**Hand-over note: visit to a garden and pool retail chain**

The chain sells to owners of small private pools who now push a vacuum pole by hand. It wants a cordless robot that vacuums the floor on its own. Planned volume is 50,000 a year.

**What the owner does with it**
- Drops it in, lets it work for 1.5 hours, then lifts it out full. Flat floors up to 80 m².
- It keeps at least 1.5 litres of dirt, including sand down to 0.25 mm.
- It empties without tools. The filter should be visible from outside. Starting, stopping and charging must work with the robot closed.

**Limits**
- It must fit a shelf box of 370 x 310 x 190 mm inside, ready to use.
- At most 3.5 kg dry. Many buyers are elderly.
- IP68, working depth 3 m, chlorinated water of 10 to 35 °C, left in the sun between runs.
- Whatever it is lifted by must take 200 N upward.
- People let go too early when they set it down: allow 100 N on any one point that it stands on.
- A standard 12 mm test finger must not reach anything driven by a motor while the robot is closed.

**What it must fit**
The chain already stocks a charging adapter, 12.6 V and 1.5 A, and will not change it. Its plug is an oval of 17.5 x 8.5 mm that enters 7 mm deep, with a 2.2 mm keyway in one long side. It has two sockets for 2.5 mm pins, 8 mm apart, and needs 5 mm of contact.

**Money**
The shelf price has to stay under 250 euros. That leaves us about 60 euros ex works, without tooling. The buyer said that he would rather lose a feature than the price.

Processes and suppliers are open.

---

**What one charge has to do**

The 12.6 V adapter fixes the pack: three lithium-ion cells in series. With 3.2 Ah cells that is 11.1 V x 3.2 Ah = 35.5 Wh. Over 1.5 hours I may draw 23.7 W, so I budget 21 W for everything. The other load cases are 200 N on the handle, 100 N on one wheel, and about 30 kPa of water pressure at 3 m.

**The vacuum's own water does the driving**

Driven wheels or tracks would need a second kind of motor beside the pump, with a reducer. They also depend on grip: I expect about 5.9 N of weight in water, and at a friction of 0.3 that gives under 2 N of pull. A vacuum must throw its water out somewhere anyway, so I throw it backwards. 77 L/min at 3.1 m/s gives 1.28 kg/s x 3.1 m/s = 4 N.

To reverse, one pump could feed a diverter valve, but that valve needs an actuator in the water. Two identical pumps that run in turn need only a free flap on each outlet. This choice serves the 60 euros most.

Each impeller sits directly on its motor. The water takes 77 L/min x 0.07 bar = 9 W, or 29 mN m at 3,000 rpm. The motor gives 45 mN m, and 70 at its peak. Pump and lip seal together must then reach 29 / 45 = 64% efficiency, which is much for a small open impeller and not shown. The torque must be measured on a first pump; if it is too high, impeller or motor must change.

**Getting the dirt in and keeping it**

Two mouths of 70 x 20 mm lie 7.5 mm above the floor. With both open the water enters at about 0.46 m/s. Silicone flaps shut them when the pump stops. Two slanted brushes sweep a strip about 200 mm wide toward the rear mouth when the robot runs nose first. Tail first they don't gather.

The water rises through a 0.18 mm mesh and a 5 mm sponge, in a horseshoe of about 220 cm². The frame under it leaves about 150 cm² open, where the water rises at about 8 cm/s. Fins and ribs under the shell keep the sponge down against this flow.

**Sinking the dry box into the filter**

Motors, cells and boards share one dry housing. Set on top of the sponge, it would have to rise by 30 mm, and the handle would reach 215 mm. The box allows 190. So the filter frame has a basin in its middle and the housing hangs in it. The handle ends at 185 mm. The basin costs about half a litre, but about 1.9 litres stay free for dirt.

**Three metres of water outside, seven watts inside**

At 3 m the tub's floor carries 0.03 N/mm² x 13,900 mm² = about 420 N, so ribs stand under it. A 2.5 mm silicone cord in a 1.9 mm groove is squeezed by 24%, under twelve screws. No screw pierces the housing. Charge pins and water electrodes are moulded into its walls and potted.

Of up to 21 W, a motor turns 0.045 x 314 = 14 W into work and loses 7 W. An aluminium plate of roughly 83 cm² spreads this over the pump deck, 3.5 mm of ABS. That costs 7 x 0.0035 / (0.17 x 0.0083) = 17 K above the water. The motor's face alone has about a ninth of the area.

**Staying on the floor**

The dry housing displaces about 0.8 litres, which takes away nearly all its weight. Four stainless plates, about 117 g each, hold the robot down from the tray's floor. The brush bristles are only 0.08 mm thick, so that they don't lift it. I estimate that the lightest wheel keeps 0.45 N under thrust; this needs a tank test.

**A new course without a steering motor**

The nose wheel's axle pivots in one leg of its fork and rolls along a slot in the other. Nose first, the floor drags it 10° askew and the robot runs on a radius of 221 / tan 10° = 1.25 m. Tail first it squares up again. So each pass covers new floor, with no actuator. The fork can also be set by hand up to 20° each way, and an O-ring under its cap holds the setting. A hanging vane with a magnet tells a Hall sensor in the dry housing when the robot has stopped at a wall, and the controller changes pumps. A timer backs it up.

**Lifting it full**

Two latches pivot on the tray and hook over the shell. At 200 N each of the four hooks carries 50 N:
- The hook bends at about 11 MPa and the shell's ledge at about 14 MPa, both polycarbonate.
- The 3 mm stainless pin sees 50 x 3.6 / 2.65 = 68 MPa.
- Each handle screw holds 100 N on 9.5 mm of thread, 1.2 MPa in shear.

The hooks meet the ledge on an arc about the pivot, so the load cannot turn a latch open.

The handle's ribs pass 35 mm above the pod's ridge. An arch 20 mm lower would leave just 15 mm, tight for most adult hands, and whoever lifts a full, wet robot by the fingertips can drop it or lose balance at the pool's edge.

For 100 N on a wheel, the rear axles are 4 mm stainless pins (72 MPa). The nose axle is solid 5 mm glass-filled PP, at 100 x 31.3 / 4 / 12.3 = 64 MPa if the hub loads only its middle.

**Materials and moulds**

At 50,000 a year, injection moulding pays for every shaped plastic piece, and it puts bosses, hinges and seats into the wall for nothing. Tray, filter frame, pod cap and trim are ASA, for the sun. Shell, handle and latches are polycarbonate; the shell is tinted clear to show the filter. The dry housing is ABS. Wheels, fork and outlet flaps are acetal, which runs on plain pins. Shell, filter frame and both housing halves are straight pulls; slides are kept for pieces such as tray and pod cap that need side holes. Plates are stamped, and mesh, sponge and foam are die cut.

**Bought parts and wires**

Motors with built-in drivers, cells, shaft seals, button, brushes, pins and screws are bought. All wires stay in the dry housing. Battery, charger and motor plugs don't fit each other's sockets. The two motor plugs are alike, so the final test must check the direction.

**Building and opening it**

The tray is fitted first: ballast, flaps, brushes, wheels, vane. The filter drops in. The dry housing is closed, gets its impellers and volute cover, and is hung under the shell with four screws. The latches go on last.

The owner opens two latches, lifts the top and pulls the filter out by two fins. A shaft of 28.6 x 70 mm through tray and filter leads from below to button and charging port. A cross wall in the tray keeps the vane at its rear end and leaves 46 mm of the length for the hand.

**Check against the brief**

- Box: met, 330 x 272 x 185 mm, with 5 mm to spare in height.
- Mass: met on paper. I rate it at 3.0 kg, but my estimates add up to only 2.6 kg, so the first build must be weighed, and its weight in water too.
- 1.5 hours: not shown yet. New, full cells give 35.5 Wh for the 31.5 needed, but the diode in the charging path keeps about 0.1 V from each cell. That can take most of the 11% to spare, before cold or age take theirs. A MOSFET must replace the diode, or larger cells come in, and a run in water of 10 °C must confirm it.
- 80 m²: to be tested. I expect about 16 m/min.
- Dirt: met, about 1.9 litres. Sand of 0.25 mm: the mesh holds it; leakage round the frame is to be tested.
- IP68 at 3 m: to be tested on every housing. Acetal in strongly chlorinated water needs a soak test.
- Water of 35 °C, and sun: to be tested. The motor plate then reaches about 35 + 17 = 52 °C, in the same housing as the cells.
- 200 N: the sums above are low against yields of about 60 MPa for polycarbonate and 200 MPa for stainless; the tray's latch lugs, shell deck and handle arch, at its height of 185 mm, are to be tested before release for moulds.
- 100 N on a wheel: rear axles met, 72 of about 200 MPa. The nose axle is in doubt: glass-filled PP breaks at roughly 80 MPa at 23 °C, and sooner when warm. A drop test at 35 °C follows; if the axle fails, it must become stainless.
- Test finger: met. A bar splits each outlet into slots 7 mm high, and the filter bars the way from below.
- No tools, visible filter: met, though the dirt lies under the sponge, out of sight.
- Closed start and stop: met, but the robot must be tipped to reach the button. Closed charging hangs on the adapter's grip, next.
- Adapter: the plug fits, with 5.4 mm of contact, but the pin's bevelled tip takes 0.4 of that and leaves no tolerance on the 5 mm needed, so the pins must grow by 0.5 mm. Its grip must also pass 32 mm up the shaft, close beside the button and through a foam ring that leaves 26 mm of width, which is to be tested.
- Cost: not costed; quotes for parts and assembly must be added up against the 60 euros before moulds are ordered. Two like pumps, no drive train, passive steering and one trim piece for both ends serve it.

One more weak spot: the fork can be set only with the top off.

design.py (build123d, millimetres) builds the pieces and their assembly, and ends with product, the parts list, where each made piece names the folder of its shop programs. Its other words: bodies: what moves as one, the first standing still; joins: how the copies of a body hold; joints: a tree, each at 0 in the pose drawn; after: joints that move first; holds_by: the pair that keeps a setting, or hand, or load; flexible: thin and springy; stops: copies that meet at the end of a range; followers: pushed along until they touch; rolls: how it runs on the floor; cables: drawn only; order: each copy with the way it comes from, and how far; show: about six seconds of the product at work; comes_out: pulls right out; along: threaded on before the wire is fixed; limbs: a latch, tab or flap that bends as part of its piece; yearly: how many are made in a year; spec: the ratings, loads, sizes and flows of such a product; drives: what moves each axis. Part 1 of 3:

FILE: design.py
"""Cordless jet-driven pool floor cleaner. x across, y along travel (nose wheel at -y), z up."""

import math
from functools import cache

from build123d import *


CUT, KEEP = Mode.SUBTRACT, Mode.INTERSECT
SIDES = (1, -1)
ENDS = (0, 180)  # nose and tail, right and left: the same feature turned about z
ALONG_X, ALONG_Y, UPRIGHT, INVERTED = Rot(0, 90, 0), Rot(-90, 0, 0), Rot(90, 0, 0), Rot(180, 0, 0)
DRAFT = 0.7
INSIDE_R, OUTSIDE_R = 0.5, 1.5  # the radii of a corner between moulded walls, in walls
ROOT_R = 0.8  # at the roots of ribs and bosses
BOSS_D, PILOT_D, CLEAR_D = 6.5, 2.4, 3.4  # for 2.9 tapping screws
SCREW_D, SCREW_L, LONG_SCREW_L = 2.9, 9.5, 13
WASHER_D, WASHER_T = 9, 0.8  # ISO 7093 M3
# A plan is an oval of eight arcs: half width, half length, end radius, corner radius, side radius.

# Tray
RIM_PLAN = (124.5, 165, 127, 24, 1400)
TRAY_Z, RIM_Z, TRAY_WALL, TRAY_LEAN = 11, 62, 3.5, 8
FLOOR_Z = TRAY_Z + TRAY_WALL
LIP_Z, LIP_OUT, LIP_IN = 64.5, 2.8, 4.3
PANEL_FOOT, PANEL_HEAD, PANEL_TOP_Z, PANEL_BEVEL = 8.4, 5.4, 53.5, 3.6  # the sunk panel's insets from the rim
PANEL_TIP, PANEL_SLANT = (103, -98), 1.22
NOTCH_HALF, NOTCH_Z, NOTCH_RISE = 25.7, 31, 1
WELL_BACK_Y, WELL_Z = -105, 47
INTAKE_Y, INTAKE_W, INTAKE_L, INTAKE_LIP_Z, SEAT_Z = 72, 70, 20, 7.5, 15.5
FLAP_PEGS, FLAP_PEG_Y, PEG_D, BARB_D = (-26, 0, 26), 92, 3.6, 4.8
STUD_GRIP, STUD_TAIL, STUD_ROOM = 2, 11, 6  # an intake stud's barb lies in a counterbore
DRAIN_X, DRAIN_Y, DRAIN_SLOTS, DRAIN_PEG_Y, DRAIN_PEGS = 34, 126, (-7.8, -2.6, 2.6, 7.8), 111, (-7, 7)
DRAIN_SLOT_W, DRAIN_SLOT_L, DRAIN_SCREEN_W, DRAIN_SCREEN_L = 3.8, 16, 28, 23
BRUSH_AT, BRUSH_TURN, BRUSH_L, BRUSH_W, BRUSH_BACK_T, BRUSH_HOLES = (74, 22), 45, 90, 8, 3, (-41, 41)
TUFT_D, TUFT_L, TUFT_PITCH, TUFTS = 1.6, 9, 4, 19  # 1 longer than the room under the back, so that they bend on the floor
BRISTLE_D = 0.08  # fine, so that the wheels keep the robot's small weight in water
BALLAST_AT, BALLAST_W, BALLAST_L, BALLAST_T, BALLAST_STACK, BALLAST_HOLES = (83, -51), 40, 76, 5, 2, (-22, 22)
# A shaft through tray and filter leads from below to the button and the charging port; the vane hangs behind a wall in it
SERVICE_X, SERVICE_FRONT_Y, SERVICE_W, SERVICE_R, SERVICE_WALL, SERVICE_Z = 44.5, -51, 28.6, 3, 2.5, 33.8

# Nose insert
# The tail has the same insert and panel
INSERT_HALF, INSERT_TOP_Z, INSERT_LOW_Z, INSERT_T = 55, 53.4, 32.5, 2.5
INSERT_PEG_X, INSERT_PEG_Z, INSERT_HOLE_Y, INSERT_HOLE_D = 36, 46, 146, PEG_D + 0.1
GROOVE_L, GROOVE_Z, GROOVE_PITCH, GROOVES = 47, 45.5, 2.8, 4

# Steering and wheels
WHEEL_R, TREAD_R, TREAD_W, RIB_W, HUB_D, HUB_W = 18.5, 14.5, 19, 3, 8.6, 26.6
AXLE_D, NOSE_AXLE_D, AXLE_END_D, WHEEL_PLAY = 4, 5, 3.2, 0.3
WEB_T = 2.4
KNOB_X, KNOB_D, KNOB_T, AXLE_HEAD_X, AXLE_HEAD_D, AXLE_HEAD_T = 17.5, 7, 4, -18.3, 6.8, 1.5
KNOB_WEB, KNOB_CONE, KNOB_SLIT, KNOB_LUG_W, KNOB_LUGS = 2.2, 0.35, 1.1, 1.6, 3  # the knob is slit, and its lugs spring over the axle's barb
SKEW, AXLE_PLAY, AXLE_SHOULDER_X = 10, 0.2, 13.75  # the axle pivots in the fork's right leg and rolls in a slot of the left
PIVOT_Y, TRAIL, SWING = -131, 10, 20
NOSE_WHEEL_Y = PIVOT_Y - TRAIL
FORK_IN, FORK_OUT, BRIDGE_Z, BRIDGE_T = 14.3, 17, 41, 2.6
TOWER_D, TOWER_WALL, TOWER_Z, FORK_CAP_R, FORK_CAP_T = 26, 2.6, 61, 11.7, 1.8
POST_D, NECK_D, THRUST_Z, BUSH_D, BUSH_Z, FORK_TOP_Z = 10.5, 7.2, 57, 15, 43, 61.5
SPIGOT_D, DRIVE_H, DRIVE_FLATS = 11, 2, 5.4  # the cap turns the fork by two flats
RING_BORE, RING_T, RING_GROOVE_W, RING_GROOVE_DEEP = 16, 2, 2.7, 1.2  # an O-ring under the cap keeps the setting
TAIL_W, TAIL_L = 8, 23.5
STOP_D, STOP_R = 4.2, 21  # the posts that meet the fork's tail
REAR_X, REAR_Y, REAR_W, REAR_HUB_W, REAR_AXLE_L, REAR_WELL_Z = 80, 80, 12, 14, 32, 39.5
REAR_WELL_R, REAR_WALL = 14, 2.6
KEEPER_X, KEEPER_Y = 11.7, 5.2  # from a rear wheel's middle to the screws whose washers keep its axle in
VANE_AT, VANE_W, VANE_L, VANE_T, VANE_SWING, VANE_PIN_L = (SERVICE_X, 8, 27.5), 22.4, 24.5, 2, 30, 34
MAGNET_D, MAGNET_T, MAGNET_RISE = 10, 3, 7.5
WEIGHT_D, WEIGHT_L, WEIGHT_DROP = 4, 20, 13.5  # a dowel that outweighs the magnet
SMALL_PIN_D, VANE_BORE, PIN_PRESS = 2, 2.5, 0.02

# Latches
# The pivot lies inboard of hooks and foot, so that neither the tray's weight nor a knock on the foot opens a latch.
LATCH_X, LATCH_Z, LATCH_OPEN = 123.8, 34, 99
LATCH_IN, LATCH_OUT, LATCH_TOP_X, LATCH_HALF, LATCH_WALL = 125.5, 136, 132.5, 27, 2.5
LATCH_LOW_Z, LATCH_WING_Z, LATCH_KNEE_Z, LATCH_TOP_Z = 30.3, 38.5, 65, 76.5
LATCH_PIN_D, LATCH_PIN_L, LUG_Y, LUG_T, LUG_R = 3, 48, 22, 4, 3.7
KNUCKLE_T, KNUCKLE_R, KNUCKLE_HOLE = 3, 3.3, 3.25
CATCH_X, CATCH_R, CATCH_HALF, HOOK_X, HOOK_Y, HOOK_TOP_Z = 131, 31.4, 24, 126.5, 16, 67.7  # ledge and hooks meet on an arc about the pivot
# The spring that clicks the latch shut runs along it
TONGUE_X, TONGUE_W, TONGUE_Z, TONGUE_T, TONGUE_ROOT_Y, TONGUE_TIP_Y = 125.6, 5.4, 66.6, 2.9, -9, 13.5
NIB_DROP, NIB_L, CLICK, CLICK_RAMP, TONGUE_BEND = 1, 6, 0.65, 40, 3.5

# Shell
# Its edge, crease and deck arch up beside the handle: by a rise at y = 0, which runs out over a span each way.
SHELL_WALL, BAND_WALL, BAND_Z, BAND_RISE, BAND_SPAN = 3.5, 2.4, 67.5, 11, 95
CREASE_PLAN, CREASE_Z, CREASE_RISE, DECK_SPAN = (116, 156, 104, 96, 220), 72.5, 8, 130
DECK_ROWS = (  # height, rise, plan, and how far the underside lies in from it
    (73.5, 8, (115.2, 155.2, 103, 95, 219), 1.2),
    (77.3, 6, (108, 143, 98, 84, 200), 0.8),
    (81.7, 4, (100, 126, 96, 70, 190), 1),
    (86, 3, (94, 110, 95, 57, 175), 1.5),
    (92, 1.5, (90, 98, 94, 50, 165), 2.2),
    (100, 0, (86.5, 88, 91, 46, 160), 2.6),
)
COLLAR_Z, FOOT_Z, FOOT_HALF, FOOT_IN, FOOT_OUT = 82.5, 96, 23, 71, 88
COLLAR_RUN = ((33, 90), (55, 86), (100, COLLAR_Z))  # y, z of the collar's fall from each handle foot
OPENING_PLAN, THROAT_PLAN, LEDGE_Z, LEDGE_T = (68.7, 104, 104, 29, 900), (64.6, 78, 100, 27, 900), 79, 2.5
SHELL_RIBS = (((35.5, 164), (30, 112)), ((73, 146), (59, 97)), ((104, 119), (91, 72)), ((126, 31), (104, 31)))
RIB_Z, RIB_T = 68.4, 1.6
FIN_L, SIDE_FIN_X, SIDE_FIN_YS, TAIL_FIN_XS, TAIL_FIN_Y = 14, 91, (18, 54), (-30, 0, 30), 94  # they keep the sponge's inner edge in its fence against the flow
FRAME_PADS = ((18, 160.5), (88.5, 124.8), (120.5, 45))  # they hold the filter frame down
NOSE_PAD_Y, NOSE_PAD_W, NOSE_PAD_L = 159, 4.6, 3
SCOOP_X, SCOOP_HALF, SCOOP_Z = 118.5, 20, 72.5
CAP_SCREW_X, CAP_SCREW_Y, CAP_NOSE_SCREW_Y, CUP_Z, CUP_FLOOR = 48, 80, -94, 69, 2
EAR_X, EAR_Y = 76, 32
RELIEF_L, RELIEF_W, RELIEF_DEEP = 2.5, 7, 0.7  # under each handle foot
FOOT_VENT_AT, VENT_D = (76, 10), 5  # lets the air out of the collar as the robot sinks

# Handle
HANDLE_Z, HANDLE_TOP_HALF, HANDLE_WALL, HANDLE_SCREW_X = 185, 12.5, 3, 79.5  # leaves 35 for the fingers above the pod's ridge
HANDLE_BACK = ((FOOT_OUT, FOOT_Z), (82, 138), (74.5, 160), (65.6, 174.5), (56, 182), (40, 184.5))
HANDLE_BELLY = ((FOOT_IN, FOOT_Z), (70.2, 120), (67.4, 140.5), (63, 153.7), (56, 164.5), (49, 170.7), (34, 174.2))
HANDLE_LEG_RIBS = ((53, 170), (60, 162), (67, 150), (72.5, 136))  # x, and the height of the lower edge
HANDLE_BELLY_Z, HANDLE_RIBS, HANDLE_RIB_PROUD, HANDLE_PIP_D = 175.5, (1.9, 6.1, 10.6, 18.4, 42), 2.5, 4.4

# Pod cap and outlet flaps
CAP_WALL, CAP_LEAN, CAP_FOOT_Z, CAP_TOP_Z = 3, 20, 86, 136
SKIRT_ROWS = ((81.5, (68, 103, 103, 28, 899)), (83.6, (67.4, 89.5, 99, 28, 750)), (CAP_FOOT_Z, (66.9, 81.8, 95, 28, 600)))
CAP_LEAD_IN = 0.8  # the rim clears the rounded corner of its seat in the shell
CAP_SIDE_LEAN, CROWN_R_LONG, CROWN_R_CROSS = 3, 170, 600
SHOULDER_X, SHOULDER_FALL = 52, 26
RIDGE_Z, RIDGE_W, RIDGE_L, RIDGE_END_Y, RIDGE_END_Z = 138, 11, 56, 64.5, 124.6
RIDGE_FLANK = ((14, 2.6), (28, 5.8))  # x and fall
HINGE_Y, HINGE_Z, FLAP_OPEN = 70, 125, 80
FLAP_W, FLAP_LOW_W, FLAP_L, FLAP_T, BARREL_R = 40, 35, 38, 4, 2.6
HEEL_AT, HEEL_R, HEEL_TURN = 3, 0.7, 58  # the heel that ends the flap's swing
HINGE_GAP, HINGE_LUG_T, HINGE_LUG_H, HINGE_PIN_L, HINGE_HOLE, FLAP_BORE = 0.3, 2.2, 17, 45, 1.98, 2.7
OUTLET_W, GUARD_T, GUARD_L = 28, 1.8, 8  # the bar across each outlet keeps fingers from the impeller
VENT_Y = 31.5  # lets the air out from under the cap

TUB_PLAN, TUB_Z, SPLIT_Z, BOX_WALL = (62, 56, 7), 43, 70, 3.5  # inside half sizes and corner radius
TUB_FLOOR_Z, PLATE_Z = TUB_Z + BOX_WALL, SPLIT_Z + BOX_WALL
FLANGE_W, FLANGE_T, CORD_D, GROOVE_AT, GROOVE_W, GROOVE_DEEP = 6.6, 4.2, 2.5, 3.2, 3.3, 1.9
LID_SCREWS = [(s * x, t * y) for x, y in ((71, 20), (66.3, 60.3), (22, 65)) for s in SIDES for t in SIDES]
TUB_RIB_XS, TUB_RIB_YS = (-44, -22, 0, 23), (-27, 4, 30)
TURRET_PLAN, DECK_Z = (56, 58, 28), 99
LID_PILOT_X, LID_PILOT_Y, PAD_RIB_X, PAD_RIB_L, PAD_RIB_YS, DESICCANT_AT = 48, 40, -30.5, 48, (-23, -11), (22, 15)
# The motors hang on an aluminium plate that lies against the deck and passes their heat through it to the water.
MOTOR_PLATE_PLAN, MOTOR_PLATE_T, MOTOR_PLATE_NOTCH, SINK_D = (50, 52, 22), 3, (33.5, 18), 6.9
CEILING_Z = DECK_Z - BOX_WALL
MOTOR_X, MOTOR_Y, MOTOR_Z = 16, -34, CEILING_Z - MOTOR_PLATE_T
# The face of a 36 mm (540 class) motor: a 13 boss, two M3 holes 25 apart, a 3.17 shaft
MOTOR_D, MOTOR_L, MOTOR_BOSS_D, MOTOR_BOSS_H, MOTOR_HOLES, SHAFT_D, SHAFT_L, SHAFT_FLAT = 36, 40, 13, 4, 25, 3.17, 19, 0.5
CLIP_Z, CLIP_BORE, CLIP_D, CLIP_H = 109.4, 2.3, 6, 0.6  # DIN 6799 2.3
SEAL_D, SEAL_H, SEAL_RIB = 9.5, 4, 0.1  # a seal for a 1/8 inch shaft in a 3/8 inch bore
LEAD_IN = 0.5
IMPELLER_D, IMPELLER_Z, IMPELLER_H, BLADES = 36, 100, 14, 4
BLADE_LINE = ((8.5, 0), (13, -38), (17, -66))  # radius and angle
SCROLL_Z, SCROLL_WALL, SCROLL_R, SCROLL_OFFSET, EYE_D = 115, 2, (24.5, 30, 33.5), 2.5, 28
VOLUTE_SCREWS = [(s * x, s * y) for s in SIDES for x, y in ((29, 32), (44, -8))]
CELL_D, CELL_L, CELL_XS, CELL_Y, CELL_Z, CRADLE_YS = 18.4, 65, (-13, -32, -51), -53, 56.2, (-38, -4)  # 18650 cells
STRAP_T, STRAP_W, STRAP_TAG, TAG_W, TAG_HOLE = 0.3, 7, 13, 4, 1.8
PAD_Y, PAD_W, PAD_L, PAD_T, PAD_R = -19, 50, 32, 7, 3
BEAD_D, BEAD_L, BEAD_Y = 2.4, 4, 10  # the thermistor
BOARD_Z, BOARD_T, BOARD_HOLE = 54, 1.6, 3.2
MAIN_AT, MAIN_W, MAIN_L, MAIN_HOLES = (33, 28), 54, 52, [(x, y) for x in (-22.5, 22.5) for y in (-21.5, 21.5)]
PACK_AT, PACK_W, PACK_L, PACK_HOLES = (-48, 34.5), 25, 40, [(-8, -15.5), (8, 15.5)]
# Sockets on the boards: JST series, ways, middle and turn. Battery, charger and motors each have a plug of their own kind
MAIN_SOCKETS = {
    "battery": ("XH", 3, (-23.6, -0.75), 90),
    "front motor": ("XH", 2, (-11, -20), 0),
    "rear motor": ("XH", 2, (-15.5, 4), 90),
    "electrodes": ("PH", 2, (0, -20), 0),
    "charger": ("PH", 3, (-23.6, 10.5), 90),
    "button": ("PH", 4, (14, -11), 0),
}
PACK_SOCKETS = {"cells": ("XH", 4, (4.4, -12), 0), "output": ("XH", 3, (6.5, -4), 0), "thermistor": ("PH", 2, (-9.2, -8.2), 270)}
SOCKET_SIZES = {"XH": (2.5, 7), "PH": (2, 6)}  # pitch and height
POWER_WIRE, CHARGE_WIRE, SIGNAL_WIRE, SENSOR_WIRE = 1.4, 1.2, 1, 0.8  # 22, 24, 26 and 30 AWG
BUTTON_TAGS = ((-2.5, 2), (-2.5, -2), (2.5, -2), (2.5, 2))
BUTTON_AT, BUTTON_D, BUTTON_TRAVEL = (SERVICE_X, -37), 12, 1.5
KEY_BORE, KEY_T, KEY_Z = 21, 1.8, 31  # half a collar round the button; it enters the service shaft, so that the top seats one way only
PORT_AT, PORT_W, PORT_L, PORT_Z, PORT_PINS = (SERVICE_X, -16), 18, 9, 51, (-4, 4)
PLUG_BEAD, PLUG_TAB_W, PLUG_TAB_L = 0.3, 10, 20
ELECTRODES = ((39, 39), (45, 24))  # in the pump deck, which floods first and drains dry
CONTACT_D, CONTACT_WET, CONTACT_DRY, UPSET_D, UPSET_H = 2.5, 8.2, 9.8, 4.5, 1.2  # lengths from the collar, which is moulded into the wall's middle
POT_D, POT_H, TERMINAL_D, TERMINAL_L, TERMINAL_GRIP = 6, 3, 3.8, 10, 4.5
JAW_T, JAW_SLIT, JAW_PINCH = 0.3, 0.6, 0.04

# Filter
FRAME_Z, FRAME_T, FRAME_RIM_Z = 59.8, 3, 66.2
SLEEVE_D, SLEEVE_CORNER, FRAME_RIBS = 42, 7, (((52, 148), (43, 112)), ((92, 116), (76, 88)))
BAR_XS, BAR_YS = (-70, -35, 0, 35, 70), (-30, 0, 30, 60, 116)  # the bars under the screen
BASIN_ROWS = ((37, (68, 60, 22)), (55, (76.5, 70.5, 22)), (64, (76.8, 70.8, 22)))
BASIN_DRAINS, UPSTAND_Z, UPSTAND_T, SERVICE_SEAL_T = ((-25, -22), (-25, 22)), 40, 2.4, 4
GRIP_Y, GRIP_L, GRIP_T, GRIP_Z = 78, 12, 2.4, 75.5  # two fins to lift the filter by
SCREEN_INSET, SCREEN_HOLE, SCREEN_FRONT_Y, SCREEN_T, SPONGE_T = 7.2, (82, 86, 22), -66, 0.3, 5


def tan(degrees):
    return math.tan(math.radians(degrees))


def turned(x, y, degrees):
    c, s = math.cos(math.radians(degrees)), math.sin(math.radians(degrees))
    return x * c - y * s, x * s + y * c


def both_ends(*shapes):
    return [Rot(0, 0, turn) * shape for turn in ENDS for shape in shapes]


def oval_arcs(plan, z, inset):
    half_x, half_y, end, corner, side = (size - inset for size in plan)
    end_at, side_at = Vector(0, half_y - end), Vector(half_x - side, 0)
    span = side_at - end_at
    along = ((end - corner) ** 2 - (side - corner) ** 2 + span.length**2) / (2 * span.length)
    way = span.normalized()
    centre = end_at + way * along + Vector(-way.Y, way.X) * math.sqrt((end - corner) ** 2 - along**2) * (1 if way.X - way.Y > 0 else -1)
    to_end, to_side = (centre - end_at).normalized(), (centre - side_at).normalized()
    a, b, c = (centre + v * corner for v in (to_side, (to_side + to_end).normalized(), to_end))
    half = [((a.X, -a.Y), (half_x, 0), (a.X, a.Y)), ((a.X, a.Y), (b.X, b.Y), (c.X, c.Y)), ((c.X, c.Y), (0, half_y), (-c.X, c.Y)), ((-c.X, c.Y), (-b.X, b.Y), (-a.X, a.Y))]
    return [Edge.make_three_point_arc(*((s * x, s * y, z) for x, y in arc)) for s in SIDES for arc in half]


def oval(plan, z, inset=0):
    """A level face of eight tangent arcs."""
    return Face(Wire(oval_arcs(plan, z, inset)))


def arched(plan, z, inset=0, rise=0, span=1):
    """An oval's outline that arches up toward y = 0. All are divided by the same rays, so their lofts don't twist."""
    outline = Wire(oval_arcs(plan, 0, inset))

    def point(angle):
        p = outline.closest_points(Edge.make_line((0, 0), turned(300, 0, angle)))[0]
        return Vector(p.X, p.Y, z + rise * math.cos(math.pi / 2 * min(abs(p.Y) / span, 1)) ** 2)

    def curve(start, end):
        angles = list(range(start, end + 1, 5))
        return Edge.make_spline([point(a) for a in angles], [point(a + 0.5) - point(a - 0.5) for a in (start, end)], parameters=angles, scale=False)

    return Wire([curve(*ends) for ends in ((-30, 30), (30, 150), (150, 210), (210, 330))])


def rounded(plan, z, inset=0):
    """A level rectangle from its half sizes and corner radius."""
    half_x, half_y, radius = (size - inset for size in plan)
    face = Face.make_rect(2 * half_x, 2 * half_y, Plane.XY.offset(z))
    return face.fillet_2d(radius, face.vertices()) if plan[2] else face


def skin(*faces, smooth=False):
    return Solid.make_loft([face.outer_wire() for face in faces], ruled=not smooth)


def block(x, y, wide, long, root, tip, radius=0, draft=DRAFT, turn=0):
    """A rib, pad or pocket that has its size at the height root and narrows toward tip."""
    plan = (wide / 2, long / 2, radius)
    return Pos(x, y) * Rot(0, 0, turn) * skin(rounded(plan, root), rounded(plan, tip, abs(tip - root) * tan(draft)))


def post(x, y, d, root, tip, draft=DRAFT):
    """A boss or cored hole that has its diameter at the height root and narrows toward tip."""
    high, plane = abs(tip - root), Plane((x, y, root), x_dir=(1, 0, 0), z_dir=(0, 0, tip - root))
    return Solid.make_cone(d / 2, d / 2 - high * tan(draft), high, plane) if draft else Solid.make_cylinder(d / 2, high, plane)


def pilot(x, y, mouth, floor):
    """The cored hole that a tapping screw cuts its thread in."""
    return post(x, y, PILOT_D + 0.1, mouth, floor, 0.55)


def spur(y, z, wide, high, root, tip, draft=DRAFT):
    """A block that stands along x."""
    return ALONG_X * block(-z, y, high, wide, root, tip, draft=draft)


def pivot_bore(long, d):
    """A bore along x that two core pins form; it has its diameter at both mouths."""
    return [ALONG_X * post(0, 0, d, s * long / 2, 0, 0.55) for s in SIDES]


def lead_in(x, y, d, mouth, way):
    """The chamfer at the mouth of a bore that runs up (1) or down (-1) from there."""
    return post(x, y, d + 2 * LEAD_IN, mouth, mouth + way * 2 * LEAD_IN, 45)


def rod(start, way, d, length):
    return Solid.make_cylinder(d / 2, length, Plane(start, z_dir=way))


def turned_part(*profile):
    with BuildPart() as part:
        with BuildSketch(Plane.XZ):
            Polygon(*profile, align=None)
        revolve(axis=Axis.Z)
    return part.part


def ring(bore, d, thick):
    return turned_part((bore / 2, 0), (d / 2, 0), (d / 2, thick), (bore / 2, thick))


def level(shape, z):
    """The edges that lie at one height."""
    return shape.edges().filter_by(lambda e: all(abs((e @ t).Z - z) < 0.01 for t in (0, 0.5, 1)))


def roots(part, z):
    """The edges round all that stands on a level face."""
    return [edge for face in part.faces() if len(level(face, z)) == len(face.edges()) for wire in face.inner_wires() for edge in wire.edges()]


def coved(solid, z, radius):
    """A room or a form with its edges at one height rounded."""
    return solid.fillet(radius, level(solid, z))


def rib(a, b, thick, root, tip):
    run = Vector(*b) - Vector(*a)
    return block((a[0] + b[0]) / 2, (a[1] + b[1]) / 2, run.length, thick, root, tip, turn=math.degrees(math.atan2(run.Y, run.X)))


# ---------------------------------------------------------------- tray


def wall_inset(z):
    return TRAY_LEAN * (RIM_Z - z) / (RIM_Z - TRAY_Z)


def panel_inset(z):
    return PANEL_FOOT + (PANEL_HEAD - PANEL_FOOT) * (z - TRAY_Z) / (PANEL_TOP_Z - TRAY_Z)


def panel_form(depth, low):
    """What lies behind the sunk panels and their bevel, at a depth under the skin."""
    knee = PANEL_TOP_Z + depth / 3
    return skin(oval(RIM_PLAN, low, panel_inset(low) + depth), oval(RIM_PLAN, knee, panel_inset(knee) + depth), oval(RIM_PLAN, knee + PANEL_BEVEL, 0.4 + depth), oval(RIM_PLAN, RIM_Z + 1, -2))


def panel_cut(depth, behind):
    """What the sunk panels at nose and tail take from the wall's cone, at a depth under the skin."""
    knee, low = PANEL_TOP_Z + depth / 3, TRAY_Z - 2

    def reach(y):
        tip = PANEL_TIP[0] + 1.8 * depth + 0.6 * (PANEL_TIP[1] - y)
        side = [(tip - PANEL_SLANT * (z - TRAY_Z) - back, z) for z, back in ((low, 0), (knee - 1, 0), (RIM_Z, 24))]
        face = Face(Wire.make_polygon([(x, y, z) for x, z in side] + [(-x, y, z) for x, z in side[::-1]]))
        return face.fillet_2d(20, face.vertices().group_by(Axis.Z)[1])

    with BuildPart() as cut:
        add(both_ends(skin(reach(-88), reach(-175))))
        add(behind, mode=CUT)
    return cut.part


def tray_cone(depth, top=RIM_Z):
    """The tray's outer form, or the same at a depth under its skin."""
    with BuildPart() as cone:
        loft([oval(RIM_PLAN, z, wall_inset(z) + depth) for z in (TRAY_Z + depth, top)], ruled=True)
        add(panel_cut(depth, panel_form(depth, TRAY_Z - 3)), mode=CUT)
    return cone.part


def nose_box(grow):
    """The box round the steered wheel, so far out from its inner faces."""
    return block(0, WELL_BACK_Y - 40, 2 * (NOTCH_HALF + grow), 80 + 2 * grow, TRAY_Z - (not grow), WELL_Z + grow, 4 + grow)


def nose_well():
    """The room of the steered wheel, and its notch through the nose."""
    with BuildPart() as well:
        # The nose wall is bevelled inside, clear of the wheel's rib
        loft([oval(RIM_PLAN, z, inset) for z, inset in ((TRAY_Z - 7, 7.3), (NOTCH_Z, 7.7), (NOTCH_Z + 5, 9.7), (WELL_Z + 1, 9.9))], ruled=True)
        with BuildSketch(Plane.XZ.offset(140)):
            with BuildLine():
                edge = NOTCH_HALF + 2
                Polyline((edge, NOTCH_Z + NOTCH_RISE), (edge, 0), (-edge, 0), (-edge, NOTCH_Z + NOTCH_RISE))
                ThreePointArc((-edge, NOTCH_Z + NOTCH_RISE), (0, NOTCH_Z), (edge, NOTCH_Z + NOTCH_RISE))
            make_face()
            with Locations((0, NOTCH_Z - 4.9)):
                Circle(6)  # relief for the wheel's rib
        extrude(amount=30)
        add(nose_box(0), mode=KEEP)
        fillet(level(well, WELL_Z), INSIDE_R * TRAY_WALL)
    return well.part


def fork_stop(side):
    """A post, ribbed to the well's wall, that the fork's tail meets at the end of its swing."""
    x, y = turned(-side * (TAIL_W + STOP_D) / 2, STOP_R, side * SWING)
    low = BRIDGE_Z - BRIDGE_T
    return [post(x, PIVOT_Y + y, STOP_D + 0.15, WELL_Z + 1, low), rib((x, PIVOT_Y + y), (-side * (NOTCH_HALF + 1), PIVOT_Y + y), 2.2, WELL_Z + 1, low + 1)]


KEEPER_Z, BALLAST_TOP_Z = WHEEL_R - AXLE_D / 2 - 0.1, FLOOR_Z + BALLAST_STACK * BALLAST_T
KEEPERS = [(s * REAR_X + t * KEEPER_X, REAR_Y + KEEPER_Y) for s in SIDES for t in SIDES]
BRUSH_SCREWS = [(s * (BRUSH_AT[0] + x), BRUSH_AT[1] + y) for s in SIDES for x, y in (turned(0, hole, BRUSH_TURN) for hole in BRUSH_HOLES)]
BALLAST_SCREWS = [(s * BALLAST_AT[0], BALLAST_AT[1] + y) for s in SIDES for y in BALLAST_HOLES]


def rear_box(side, grow):
    """The box round a rear wheel, so far out from its inner faces."""
    return block(side * REAR_X, REAR_Y, REAR_AXLE_L + 1 + 2 * grow, 2 * WHEEL_R + 4.6 + 2 * grow, TRAY_Z, REAR_WELL_Z + grow, REAR_WELL_R + grow)


def rear_well(side):
    """The room of a rear wheel. It leaves two notched ribs that stand on the axle, and the bosses of its keepers."""
    x, r = side * REAR_X, AXLE_D / 2 + 0.1
    with BuildPart() as well:
        add(rear_box(side, 0))
        add([block(x + t * (REAR_HUB_W / 2 + 2), REAR_Y, 3.1, 2 * WHEEL_R + 7, REAR_WELL_Z + 1, KEEPER_Z) for t in SIDES], mode=CUT)
        uprights = well.edges(Select.NEW).filter_by(lambda e: KEEPER_Z + 1 < e.center().Z < REAR_WELL_Z - 1)
        fillet(level(well, REAR_WELL_Z) + uprights, INSIDE_R * REAR_WALL)
        add([post(x + t * KEEPER_X, REAR_Y + KEEPER_Y, BOSS_D + 0.6, REAR_WELL_Z + 1, KEEPER_Z) for t in SIDES], mode=CUT)
        add([block(x + t * (KEEPER_X + 3.5), REAR_Y + KEEPER_Y, 5, 3, REAR_WELL_Z + 1, KEEPER_Z) for t in SIDES], mode=CUT)
        with BuildSketch(Plane.YZ.offset(x)):
            with Locations((REAR_Y, WHEEL_R - 0.1)):
                Circle(r)
                Polygon((r, 0), (-r, 0), (-r - 0.1, -3), (r + 0.1, -3), align=None)
        extrude(amount=REAR_AXLE_L / 2, both=True)
    return well.part


def latch_lug(y):
    """Grips one end of the latch's pin."""
    with BuildPart() as lug:
        with BuildSketch(Plane.XZ.offset(-y)):
            with Locations((LATCH_X, LATCH_Z)):
                Circle(LUG_R)
                Polygon((-6, -4.3), turned(LUG_R, 0, -85), turned(LUG_R, 0, 45), (-4, 9.2), align=None)
                Circle((LATCH_PIN_D - PIN_PRESS) / 2, mode=CUT)
        extrude(amount=LUG_T, both=True)
        add(spur(y, LATCH_Z, LUG_T + 0.1, 40, LATCH_X - 7, LATCH_OUT), mode=KEEP)
    return lug.part


def stud_hole(x, y, mouth, end):
    return [post(x, y, PEG_D, mouth, end, 0), lead_in(x, y, PEG_D, mouth, math.copysign(1, end - mouth))]


def brush_place(side):
    return Pos(side * BRUSH_AT[0], BRUSH_AT[1]) * Rot(0, 0, side * BRUSH_TURN)


VANE_GAP = (VANE_AT[2] - TRAY_Z) * tan(VANE_SWING) + VANE_T / 2 / math.cos(math.radians(VANE_SWING))  # from its pivot to the edges that stop it


def service_plan(z, grow):
    """The service shaft's section at a height."""
    back = VANE_AT[1] + VANE_GAP
    return Pos(SERVICE_X, (SERVICE_FRONT_Y + back) / 2) * rounded((SERVICE_W / 2, (back - SERVICE_FRONT_Y) / 2, SERVICE_R), z, -grow)


def service(grow, root, tip):
    return skin(service_plan(root, grow), service_plan(tip, grow - (tip - root) * tan(DRAFT)))


def pin_notches(start, wide, mouth):
    """On each side of the vane, a notch for its pin that is open toward the height mouth."""
    x, y, z = VANE_AT
    r = (SMALL_PIN_D - PIN_PRESS) / 2
    with BuildPart() as notches:
        with BuildSketch(*(Plane.YZ.offset(x + s * (start + wide / 2)) for s in SIDES)):
            with Locations((y, z)):
                Circle(r)
                Polygon((r, 0), (r + 0.2, mouth - z), (-r - 0.2, mouth - z), (-r, 0), align=None)
        extrude(amount=wide / 2, both=True)
    return notches.part


def wall_notches():
    return pin_notches(SERVICE_W / 2 - 0.4, SERVICE_WALL + 1, SERVICE_Z)


@cache
def make_tray():
    roof = WELL_Z + TRAY_WALL
    vane_x, vane_y, vane_z = VANE_AT
    with BuildPart() as ends:
        add(panel_form(TRAY_WALL, FLOOR_Z))
        add(coved(nose_box(TRAY_WALL), roof, OUTSIDE_R * TRAY_WALL), mode=CUT)
        fillet(set(ends.edges(Select.NEW)) | set(level(ends, FLOOR_Z)), INSIDE_R * TRAY_WALL)
    with BuildPart() as room:
        knee = PANEL_TOP_Z + 2
        loft([oval(RIM_PLAN, FLOOR_Z, wall_inset(FLOOR_Z) + TRAY_WALL), oval(RIM_PLAN, knee, wall_inset(knee) + TRAY_WALL), oval(RIM_PLAN, LIP_Z + 1, LIP_IN)], ruled=True)
        fillet(level(room, FLOOR_Z), INSIDE_R * TRAY_WALL)
        add(panel_cut(TRAY_WALL, ends.part), mode=CUT)
        add([coved(rear_box(s, REAR_WALL), REAR_WELL_Z + REAR_WALL, OUTSIDE_R * REAR_WALL) for s in SIDES], mode=CUT)
        add(service(SERVICE_WALL, TRAY_Z, SERVICE_Z), mode=CUT)
        fillet(roots(room, FLOOR_Z), INSIDE_R * REAR_WALL)
    with BuildPart() as tray:
        add(tray_cone(0))
        add(skin(oval(RIM_PLAN, TRAY_Z, TRAY_LEAN + 1.1), oval(RIM_PLAN, TRAY_Z + 8, -1), oval(RIM_PLAN, RIM_Z + 1, -2)), mode=KEEP)  # bevels the lower edge
        loft([oval(RIM_PLAN, RIM_Z, LIP_OUT), oval(RIM_PLAN, LIP_Z, LIP_OUT + 0.15)], ruled=True)
        add(room.part, mode=CUT)
        # Wheel wells
        add([nose_well(), *(rear_well(s) for s in SIDES)], mode=CUT)
        add([pilot(x, y, KEEPER_Z, REAR_WELL_Z) for x, y in KEEPERS], mode=CUT)
        add(block(0, WELL_BACK_Y + 1.6, 2 * NOTCH_HALF + 6, 2.6, TRAY_Z + 1, TRAY_Z - 5.5))
        # Service shaft and its cross wall. The vane's pin lies in notches of the shaft's walls, under two notched lugs.
        add(service(0, TRAY_Z, SERVICE_Z), mode=CUT)
        add(block(vane_x, vane_y - VANE_GAP - 1, SERVICE_W + 1, 2, TRAY_Z, SERVICE_Z, draft=-DRAFT))
        add([block(vane_x + s * (VANE_W / 2 + 0.2 + 2), vane_y, 4, 7, SERVICE_Z, vane_z - 1.5) for s in SIDES])
        add([wall_notches(), pin_notches(VANE_W / 2, (SERVICE_W - VANE_W) / 2 - 0.4, vane_z - 2)], mode=CUT)
        # Steering tower with its ribbed bush, the friction ring's groove, and the stops
        add(post(0, PIVOT_Y, TOWER_D, roof - 1, TOWER_Z))
        fillet(roots(tray, roof), INSIDE_R * TOWER_WALL)
        add(post(0, PIVOT_Y, TOWER_D - 2 * TOWER_WALL, WELL_Z, THRUST_Z), mode=CUT)
        add([post(0, PIVOT_Y, BUSH_D + 0.4, THRUST_Z + 1, BUSH_Z), *(block(0, PIVOT_Y, TOWER_D - TOWER_WALL, 1.8, THRUST_Z + 1, WELL_Z, turn=turn) for turn in (0, 90))])
        add([post(0, PIVOT_Y, POST_D + 0.45, BUSH_Z, THRUST_Z, 0.55), post(0, PIVOT_Y, NECK_D + 0.5, THRUST_Z, TOWER_Z, 0)], mode=CUT)
        add([post(0, PIVOT_Y, SPIGOT_D + 0.6, TOWER_Z, FORK_TOP_Z - DRIVE_H - 0.4), Pos(0, PIVOT_Y, TOWER_Z - RING_GROOVE_DEEP) * ring(RING_BORE + RING_T - RING_GROOVE_W, RING_BORE + RING_T + RING_GROOVE_W, RING_T)], mode=CUT)
        add([shape for s in SIDES for shape in fork_stop(s)])
        # Intakes: a lip toward the floor, a seat, and holes for the flap's three studs
        add(both_ends(block(0, INTAKE_Y, INTAKE_W + 5, INTAKE_L + 5, TRAY_Z + 1, INTAKE_LIP_Z, 6.5), block(0, INTAKE_Y, INTAKE_W + 5, INTAKE_L + 5, FLOOR_Z - 1, SEAT_Z, 6.5)))
        add(both_ends(block(0, INTAKE_Y, INTAKE_W, INTAKE_L, INTAKE_LIP_Z, SEAT_Z, 4)), mode=CUT)
        add(both_ends(block(0, FLAP_PEG_Y, INTAKE_W, 2, FLOOR_Z - 1, SEAT_Z), *(post(x, FLAP_PEG_Y, STUD_ROOM + 3, FLOOR_Z - 1, SEAT_Z) for x in FLAP_PEGS)))
        add(both_ends(*(hole for x in FLAP_PEGS for hole in (*stud_hole(x, FLAP_PEG_Y, SEAT_Z, TRAY_Z), post(x, FLAP_PEG_Y, STUD_ROOM, TRAY_Z, SEAT_Z - STUD_GRIP)))), mode=CUT)
        # Drain grilles, and holes for their flaps' studs
        add([block(s * DRAIN_X + x, DRAIN_Y, DRAIN_SLOT_W, DRAIN_SLOT_L, TRAY_Z, FLOOR_Z) for s in SIDES for x in DRAIN_SLOTS], mode=CUT)
        add([hole for s in SIDES for x in DRAIN_PEGS for hole in stud_hole(s * DRAIN_X + x, DRAIN_PEG_Y, TRAY_Z, FLOOR_Z)], mode=CUT)
        # Bosses for the brushes and the ballast
        add([post(x, y, BOSS_D, FLOOR_Z - 1, TRAY_Z + SCREW_L - 0.5) for x, y in BRUSH_SCREWS])
        add([pilot(x, y, TRAY_Z, TRAY_Z + SCREW_L - 2.2) for x, y in BRUSH_SCREWS], mode=CUT)
        add([post(x, y, BOSS_D + 0.2, FLOOR_Z - 1, BALLAST_TOP_Z - 0.2) for x, y in BALLAST_SCREWS])
        add([pilot(x, y, BALLAST_TOP_Z, FLOOR_Z) for x, y in BALLAST_SCREWS], mode=CUT)
        # Latch lugs, and holes for the inserts' pegs
        add(both_ends(*(latch_lug(s * LUG_Y) for s in SIDES)))
        add(both_ends(*(rod((s * INSERT_PEG_X, -INSERT_HOLE_Y, INSERT_PEG_Z), (0, -1, 0), INSERT_HOLE_D, 15) for s in SIDES)), mode=CUT)
    return tray.part


def panel_skin(proud):
    return skin(*(oval(RIM_PLAN, z, panel_inset(z) - proud) for z in (TRAY_Z, RIM_Z)))


@cache
def make_nose_insert():
    with BuildPart() as grooves:
        with BuildSketch(Plane.XZ.offset(150)):
            with Locations((0, GROOVE_Z)), GridLocations(0, GROOVE_PITCH, 1, GROOVES):
                SlotOverall(GROOVE_L, 1.1)
        extrude(amount=20)
        add(panel_skin(INSERT_T - 0.7), mode=CUT)
    with BuildPart() as insert:
        with BuildSketch(Plane.XZ.offset(140)) as smile:
            with BuildLine():
                Line((-INSERT_HALF, INSERT_TOP_Z), (INSERT_HALF, INSERT_TOP_Z))
                ThreePointArc((-INSERT_HALF, INSERT_TOP_Z), (0, INSERT_LOW_Z), (INSERT_HALF, INSERT_TOP_Z))
            make_face()
            fillet(smile.vertices(), 2)
        extrude(amount=30)
        add(panel_skin(INSERT_T), mode=KEEP)
        fillet(insert.faces().filter_by(lambda f: f.normal_at().Y < -0.9).edges(), 1.2)
        add(panel_skin(0.05), mode=CUT)
        add(grooves.part, mode=CUT)
        add([rod((s * INSERT_PEG_X, -154.8, INSERT_PEG_Z), (0, 1, 0), PEG_D, 5.5) for s in SIDES])
    return insert.part


LATCH_BACK = LATCH_OUT - LATCH_WALL  # the inner face at the pivot
WING_X = RIM_PLAN[0] - wall_inset(LATCH_WING_Z)
TONGUE_TOP_Z = TONGUE_Z + TONGUE_T


def tongue_top(x):
    return TONGUE_TOP_Z + (x - TONGUE_X) * tan(DRAFT)


def latch_side(depth):
    """The latch from its end, or the same at a depth under its outer face. Its cheeks follow the tray's wall."""
    share, over = depth / LATCH_WALL, 1 if depth else 0
    knee = (LATCH_OUT - depth - 0.35 * share, LATCH_KNEE_Z + 1.6 * share)
    if depth:
        inner = [(WING_X - 1, LATCH_TOP_Z + 1), (WING_X - 1, LATCH_LOW_Z - 1)]
    else:
        inner = [(LATCH_IN, LATCH_TOP_Z), (LATCH_IN, RIM_Z + 2), (RIM_PLAN[0], RIM_Z), (WING_X, LATCH_WING_Z), (LATCH_IN, LATCH_WING_Z - 1), (LATCH_IN, LATCH_LOW_Z)]
    with BuildSketch(Plane.XZ) as side:
        Polygon((LATCH_OUT - depth, LATCH_LOW_Z + 0.2 - 1.2 * over), knee, (LATCH_TOP_X - 1.2 * depth, LATCH_TOP_Z - 0.4 + 1.4 * over), *inner, align=None)
        if not depth:
            fillet(side.vertices().filter_by(lambda v: v.Y == LATCH_KNEE_Z), 12)
    return side.sketch


def between_cheeks():
    return spur(0, LATCH_KNEE_Z, 2 * (LATCH_HALF - LATCH_WALL) + 0.3, 100, WING_X - 1, LATCH_OUT)


def latch_rib(profile, start, end):
    """A profile inside the latch, from one y to another, with draft on its sides."""
    with BuildPart() as part:
        extrude(profile, amount=LATCH_HALF, both=True)
        add(spur((start + end) / 2, LATCH_KNEE_Z, abs(end - start), 100, LATCH_BACK + 1, WING_X - 1), mode=KEEP)
    return part.part


def knuckle_y(side):
    """The outer and the inner face of an eye that turns on the latch's pin."""
    outer = LUG_Y - LUG_T / 2 - 0.1
    return side * outer, side * (outer - KNUCKLE_T)


@cache
def make_latch():
    half, back, nib_z = LATCH_HALF - LATCH_WALL, LATCH_BACK + 0.2, TONGUE_Z - NIB_DROP
    with BuildPart() as hollow:
        extrude(latch_side(LATCH_WALL), amount=LATCH_HALF, both=True)
        add(between_cheeks(), mode=KEEP)
        fillet(hollow.edges().filter_by(lambda e: abs(e.center().Y) > 1 and min(v.X for v in e.vertices()) > LATCH_IN), INSIDE_R * LATCH_WALL)
    with BuildSketch(Plane.XZ) as hook:
        Polygon((HOOK_X, TONGUE_Z - 0.5), (HOOK_X + 1, TONGUE_Z - 1.5), (back, RIM_Z), (back, HOOK_TOP_Z + 0.1), (HOOK_X, HOOK_TOP_Z), align=None)
        with Locations((LATCH_X, LATCH_Z)):
            Circle(CATCH_R + 0.07, mode=CUT)
    with BuildSketch(Plane.XZ) as knuckle:
        with Locations((LATCH_X, LATCH_Z)):
            Circle(KNUCKLE_R)
            Polygon((0, -KNUCKLE_R), (back - LATCH_X, -KNUCKLE_R - 0.15), (back - LATCH_X, KNUCKLE_R + 0.15), (0, KNUCKLE_R), align=None)
            Circle(KNUCKLE_HOLE / 2, mode=CUT)
    with BuildSketch(Plane.XZ) as root:
        Polygon((TONGUE_X + 0.1, TONGUE_Z), (back, TONGUE_Z), (back, tongue_top(back)), (TONGUE_X, TONGUE_TOP_Z), align=None)
    with BuildPart() as tongue:
        with BuildSketch(Plane.XZ.offset(-TONGUE_TIP_Y)):
            Polygon((TONGUE_X + 0.1, TONGUE_Z), (TONGUE_X + TONGUE_W - 0.1, TONGUE_Z), (TONGUE_X + TONGUE_W, tongue_top(TONGUE_X + TONGUE_W)), (TONGUE_X, TONGUE_TOP_Z), align=None)
        extrude(amount=TONGUE_TIP_Y - TONGUE_ROOT_Y + 1)
        with BuildSketch(Plane.XZ.offset(-TONGUE_TIP_Y)):
            with Locations((TONGUE_X, nib_z)):
                Polygon((0.1, NIB_DROP), (0.1, 0.55), (0.7, 0), (1, 0), (1 + NIB_DROP / tan(CLICK_RAMP), NIB_DROP), align=None)
        extrude(amount=NIB_L)
    with BuildPart() as latch:
        extrude(latch_side(0), amount=LATCH_HALF + 1, both=True)
        add(spur(0, LATCH_KNEE_Z, 2 * LATCH_HALF + 0.3, 100, WING_X - 1, LATCH_OUT + 1, 1.5), mode=KEEP)
        fillet(latch.edges().filter_by(lambda e: e.center().X > LATCH_TOP_X - 0.1 and (abs(e.center().Y) > half or e.center().Z < LATCH_Z)), 2)
        add(hollow.part, mode=CUT)
        # Two closed eyes turn on the pin, two hooks carry the tray, and the tongue's nib clicks over the shell's ridge
        add([latch_rib(knuckle.sketch, *knuckle_y(s)) for s in SIDES] + [latch_rib(hook.sketch, s * HOOK_Y, s * (half + 0.6)) for s in SIDES])
        add([latch_rib(root.sketch, TONGUE_ROOT_Y, -HOOK_Y - 1), tongue.part])
    return latch.part


# ---------------------------------------------------------------- running gear


def wheel_half(axle_d, tread_r, tread_w, hub_w, rib_w):
    """Half the section of a wheel about z: hub, web and tread."""
    bore, hub, tread, web = (axle_d + WHEEL_PLAY) / 2, HUB_D / 2, tread_w / 2, WEB_T / 2
    crown = [(tread_r + 0.1, rib_w / 2 + 0.1), (WHEEL_R - 0.4, rib_w / 2), (WHEEL_R, rib_w / 2 - 0.4)] if rib_w else [(WHEEL_R - 0.05, tread - 4)]
    return [(bore, 0), (bore + 0.15, hub_w / 2), (hub - 0.15, hub_w / 2), (hub, web), (tread_r - 2.4, web), (tread_r - 2.2, tread), (tread_r - 0.6, tread), (tread_r - 0.1, tread - 0.5), *crown, (WHEEL_R + 0.02 * bool(rib_w), 0)]


def wheel(axle_d, tread_r, tread_w, hub_w, rib_w):
    half = wheel_half(axle_d, tread_r, tread_w, hub_w, rib_w)
    with BuildPart() as part:
        with BuildSketch(Plane.XZ) as section:
            Polygon(*half[:-1], (WHEEL_R, 0), *((r, -z) for r, z in half[-2:0:-1]), align=None)
            fillet(section.vertices().filter_by(lambda v: math.isclose(abs(v.Y), WEB_T / 2)), INSIDE_R * WEB_T)
        revolve(axis=Axis.Z)
        inner, outer = HUB_D / 2 - 1, tread_r - 1
        add([rib(turned(inner, 0, a), turned(outer, 0, a), 1.4, 0, s * (tread_w / 2 - 1.5)) for a in range(0, 360, 60) for s in SIDES])
    return part.part


@cache
def make_nose_wheel():
    return wheel(NOSE_AXLE_D, TREAD_R, TREAD_W, HUB_W, RIB_W)


@cache
def make_rear_wheel():
    return wheel(AXLE_D, WHEEL_R, REAR_W, REAR_HUB_W, 0)


SKEW_X = (FORK_IN + FORK_OUT) / 2
SLOT_RUN = (SKEW_X + FORK_OUT) * tan(SKEW)


def fork_holes(reach):
    """The hole that the axle pivots in on the right, and its slot on the left. Nose first, the floor draws the axle
    to the slot's back, and the robot curves; tail first, it returns to the front."""
    holes = []
    for side, middle, d, run in ((1, 0, AXLE_D, (FORK_OUT - FORK_IN) * tan(SKEW)), (-1, SLOT_RUN / 2, NOSE_AXLE_D, SLOT_RUN)):
        with BuildPart() as hole:
            with BuildSketch(Plane.YZ):
                with Locations((middle - TRAIL, WHEEL_R)):
                    SlotOverall(d + run + AXLE_PLAY / 2, d + AXLE_PLAY)
            extrude(amount=side * reach)
        holes.append(hole.part)
    return holes

@cache
def make_steering_fork():
    """About its pivot, at the product's heights."""
    low, top, front, back, boss = BRIDGE_Z - BRIDGE_T, FORK_TOP_Z, -TRAIL - 6.2, 7, 5.8
    with BuildPart() as fork:
        with BuildSketch(Plane.YZ):
            with Locations((SLOT_RUN / 2 - TRAIL, WHEEL_R)):
                SlotCenterToCenter(SLOT_RUN, 2 * boss)
            rear = Vector(SLOT_RUN - TRAIL, WHEEL_R) + Vector(turned(boss, 0, -17))
            Polygon((-TRAIL - boss, WHEEL_R), (rear.X, rear.Y), (back - 0.1, low), (back, BRIDGE_Z), (front, BRIDGE_Z), align=None)
        extrude(amount=FORK_OUT + 1, both=True)
        add(block(0, 0, 2 * FORK_OUT + 0.5, 60, BRIDGE_Z, TRAY_Z, draft=0.6), mode=KEEP)
        add(block(0, 0, 2 * FORK_IN + 0.2, 60, TRAY_Z, low, draft=0.6), mode=CUT)
        with BuildSketch(Plane.XY.offset(low)):
            with Locations((0, (back + TAIL_L) / 2 - 1)):
                Rectangle(TAIL_W, TAIL_L - back + 2)
        extrude(amount=BRIDGE_T)
        add([post(0, 0, POST_D, BRIDGE_Z, THRUST_Z, 0.55), post(0, 0, POST_D + 2.4, BRIDGE_Z, BRIDGE_Z + 1.4, 42), post(0, 0, NECK_D, THRUST_Z, top)])
        add([block(s * (DRIVE_FLATS / 2 + 2), 0, 4, NECK_D + 2, top, top - DRIVE_H - 0.2) for s in SIDES], mode=CUT)
        add([post(0, 0, POST_D - 4.5, low, top - 10.4), pilot(0, 0, top, top - 8.6)], mode=CUT)
        add(fork_holes(FORK_OUT + 1), mode=CUT)
    return fork.part


@cache
def make_fork_cap():
    """Keeps the fork in its tower; the fingers turn it by its two ears to set the robot's course."""
    with BuildSketch() as socket:
        Circle(NECK_D / 2 + 0.05)
        Rectangle(DRIVE_FLATS + 0.15, NECK_D + 1, mode=KEEP)
    with BuildPart() as cap:
        with BuildSketch(Plane.XZ) as section:
            Polygon((CLEAR_D / 2, 0), (FORK_CAP_R, 0), (FORK_CAP_R - 0.2, 5.5), (FORK_CAP_R - 2.2, 5.5), (FORK_CAP_R - 2.4, FORK_CAP_T), (CLEAR_D / 2, FORK_CAP_T), align=None)
            fillet(section.vertices().group_by(Axis.Y)[-1], 0.7)
        revolve(axis=Axis.Z)
        add(block(0, 0, 13, 40, 6, 2.6, draft=5), mode=CUT)
        with BuildSketch():
            Circle(SPIGOT_D / 2)
            add(socket.sketch, mode=CUT)
        extrude(amount=-DRIVE_H)
    return cap.part


@cache
def make_nose_axle():
    """Along x, about the wheel's middle. Solid through both bearings; a groove leaves a coned barb for the knob."""
    neck, tip = KNOB_X + KNOB_WEB + 0.1, KNOB_X + KNOB_T
    with BuildPart() as axle:
        with BuildSketch(Plane.XY):
            body, r, end, head = (d / 2 for d in (NOSE_AXLE_D, AXLE_D, AXLE_END_D, AXLE_HEAD_D))
            top = AXLE_HEAD_X - AXLE_HEAD_T
            Polygon(
                (top, 0), (tip, 0), (tip, end - 0.2), (neck + 0.3, r), (neck, r), (neck, end), (KNOB_X, end), (KNOB_X, r), (AXLE_SHOULDER_X, r),
                (AXLE_SHOULDER_X, body), (AXLE_HEAD_X, body), (AXLE_HEAD_X, head), (top + 0.4, head), (top, head - 0.4), align=None,
            )
        revolve(axis=Axis.X)
    return axle.part


@cache
def make_axle_knob():
    """A slit ring whose lugs are pushed over the barb at the axle's end; its inner face is coned, so that the axle can skew."""
    with BuildPart() as bore:
        add(post(0, 0, AXLE_D + 0.6, KNOB_T, 0))
        with PolarLocations(0, KNOB_LUGS):
            add(block(0, -AXLE_D / 2, KNOB_LUG_W, AXLE_D / 2, 0, KNOB_WEB), mode=CUT)
    with BuildPart() as knob:
        r = KNOB_D / 2
        add(turned_part((0, 0), (AXLE_D / 2 + 0.1, 0), (r, KNOB_CONE), (r - 0.07, KNOB_T), (0, KNOB_T)))
        fillet(knob.faces().sort_by(Axis.Z)[-1].edges(), 0.6)
        add([bore.part, post(0, 0, AXLE_END_D + 0.2, 0, KNOB_T, 0), post(0, 0, AXLE_END_D + 0.5, 0, 0.6, 30)], mode=CUT)
        add(block(0, r, KNOB_SLIT, KNOB_D, KNOB_T, 0), mode=CUT)
    return knob.part


VANE_BORES = ((0, VANE_BORE), (-WEIGHT_DROP, WEIGHT_D + 0.3))  # for its pin and its weight: height and size


@cache
def make_motion_vane():
    """Hangs in the water under the tray and leans back while the robot moves; its magnet swings close under the main board. Its pivot is x."""
    with BuildPart() as vane:
        with BuildSketch(Plane.XZ) as blade:
            Rectangle(VANE_W, VANE_L, align=(Align.CENTER, Align.MAX))
            fillet(blade.vertices().group_by(Axis.Y)[0], 3)
            Rectangle(MAGNET_D, MAGNET_RISE, align=(Align.CENTER, Align.MIN))
        extrude(amount=VANE_T / 2, both=True)
        with BuildSketch(Plane.XZ.offset(-MAGNET_T / 2 - 0.2)):
            with Locations((0, MAGNET_RISE)):
                Circle(MAGNET_D / 2 + 1.5)
        extrude(amount=MAGNET_T + 1.4)
        add([rod((-VANE_W / 2, 0, z), (1, 0, 0), d, VANE_W) for z, d in ((0, 4.8), (-WEIGHT_DROP, WEIGHT_D + 2.8))])
        add([Pos(0, 0, z) * half for z, d in VANE_BORES for half in pivot_bore(VANE_W, d)], mode=CUT)
        add(rod((0, -MAGNET_T / 2, MAGNET_RISE), (0, 1, 0), MAGNET_D + 0.1, 2 * MAGNET_T), mode=CUT)
    return vane.part


FLAP_SHEET, INTAKE_FLAP_BACK, INTAKE_HINGE_Y = 1.5, 5, INTAKE_Y + INTAKE_L / 2 + 4


def stud(grip):
    """A soft stud with a barb; it is pulled through its hole by the tail."""
    r = PEG_D / 2
    return turned_part((0, 0), (r, 0), (r, grip), (BARB_D / 2, grip), (BARB_D / 2, grip + 0.5), (r - 0.6, grip + 2.2), (r - 0.7, grip + STUD_TAIL), (0, grip + STUD_TAIL))


@cache
def make_intake_flap():
    """Silicone; it lifts about the thin line in front of its studs. The origin is the middle stud."""
    front = INTAKE_Y - INTAKE_L / 2 - 2.5 - FLAP_PEG_Y
    with BuildPart() as flap:
        with BuildSketch():
            with Locations((0, (front + INTAKE_FLAP_BACK) / 2)):
                RectangleRounded(INTAKE_W + 5, INTAKE_FLAP_BACK - front, 5)
        extrude(amount=FLAP_SHEET)
        add([Pos(x, 0) * INVERTED * stud(STUD_GRIP) for x in FLAP_PEGS])
        add(rod((-INTAKE_W, INTAKE_HINGE_Y - FLAP_PEG_Y, FLAP_SHEET + 0.7), (1, 0, 0), 2.8, 2 * INTAKE_W), mode=CUT)
    return flap.part


DRAIN_FLAP_W, DRAIN_FLAP_L, DRAIN_FLAP_T, DRAIN_FLAP_TAB = 25, 31, 1, 5.5


@cache
def make_drain_flap():
    """Suction holds it up against the grille; out of the pool the water's weight opens it."""
    with BuildPart() as flap:
        with BuildSketch():
            with Locations((0, DRAIN_FLAP_L / 2 - DRAIN_FLAP_TAB)):
                RectangleRounded(DRAIN_FLAP_W, DRAIN_FLAP_L, 3)
        extrude(amount=DRAIN_FLAP_T)
        add([Pos(x, 0, DRAIN_FLAP_T) * stud(TRAY_WALL) for x in DRAIN_PEGS])
    return flap.part


@cache
def make_drain_screen():
    """Keeps the dirt in while the water runs out."""
    with BuildPart() as screen:
        with BuildSketch():
            RectangleRounded(DRAIN_SCREEN_W, DRAIN_SCREEN_L, 3)
        extrude(amount=SCREEN_T)
    return screen.part


BALLAST_R, BALLAST_HOLE_D = 6, 7


@cache
def make_ballast_plate():
    with BuildPart() as plate:
        with BuildSketch():
            RectangleRounded(BALLAST_W, BALLAST_L, BALLAST_R)
            with Locations(*((0, y) for y in BALLAST_HOLES)):
                Circle(BALLAST_HOLE_D / 2, mode=CUT)
        extrude(amount=BALLAST_T)
    return plate.part


# ---------------------------------------------------------------- shell and handle


@cache
def shell_form(depth):
    """The shell's outer form, or the same at a depth under its skin."""
    share = depth / SHELL_WALL
    band = BAND_WALL * share
    deck = [arched(plan, z - depth, inset * share, rise, DECK_SPAN) for z, rise, plan, inset in DECK_ROWS]
    rim = [
        arched(RIM_PLAN, RIM_Z - share, band),
        arched(RIM_PLAN, BAND_Z - 0.8 * share, band + 0.2, BAND_RISE - 1.8 * share, BAND_SPAN),
        arched(CREASE_PLAN, CREASE_Z - 3 * share, 1.2 * share, CREASE_RISE, DECK_SPAN),
        deck[0],
    ]
    with BuildPart() as form:
        add(Solid(Shell([Face(rim[0]), *Shell.make_loft(rim, ruled=True).faces(), *Shell.make_loft(deck).faces(), Face(deck[-1])])))
        with BuildSketch(Plane.YZ):
            with BuildLine():
                run = [(FOOT_HALF - 0.5 * depth, FOOT_Z - depth), *((y - 0.3 * depth, z - depth) for y, z in COLLAR_RUN)]
                for s in SIDES:
                    Spline(*((s * y, z) for y, z in run), tangents=((s, -1), (s, 0)))
                    Polyline((s * run[-1][0], run[-1][1]), (s * 170, run[-1][1]), (s * 170, RIM_Z - 2), (0, RIM_Z - 2))
                Line((-run[0][0], run[0][1]), run[0])
            make_face()
        extrude(amount=140, both=True, mode=KEEP)
    return form.part


def opening(inset, low):
    return skin(oval(OPENING_PLAN, low, inset), oval(OPENING_PLAN, FOOT_Z + 2, inset - 0.3))


def under_deck(shapes):
    """Ribs and bosses, trimmed inside the shell's wall."""
    with BuildPart() as trimmed:
        add(shapes)
        add(shell_form(SHELL_WALL / 2), mode=KEEP)
    return trimmed.part


CAP_SCREWS = [(s * CAP_SCREW_X, t * CAP_SCREW_Y) for s in SIDES for t in SIDES] + [(0, CAP_NOSE_SCREW_Y)]
EARS = [(s * EAR_X, t * EAR_Y) for s in SIDES for t in SIDES]


def catch():
    """The ledge that the latch hooks on, and the ridge that its tongue clicks over."""
    x, low = RIM_PLAN[0] - 1.2, TONGUE_Z - NIB_DROP
    with BuildPart() as ledge:
        with BuildSketch(Plane.XZ):
            Polygon((x, RIM_Z), (CATCH_X, RIM_Z), (CATCH_X - 0.1, TONGUE_Z), (x, TONGUE_Z), align=None)
            with Locations((LATCH_X, LATCH_Z)):
                Circle(CATCH_R, mode=KEEP)
        extrude(amount=CATCH_HALF + 1, both=True)
        add(block(x, 0, 40, 2 * CATCH_HALF, RIM_Z, BAND_Z), mode=KEEP)
        with BuildSketch(Plane.XZ):
            with Locations((TONGUE_X + 1.05, low)):
                run = 1 / tan(CLICK_RAMP)
                Polygon((-0.6 * run, -0.6), (3.8, -1.1), (CLICK * run + 0.4, CLICK), (CLICK * run, CLICK), align=None)
        extrude(amount=TONGUE_TIP_Y + 0.5, both=True)
    return ledge.part
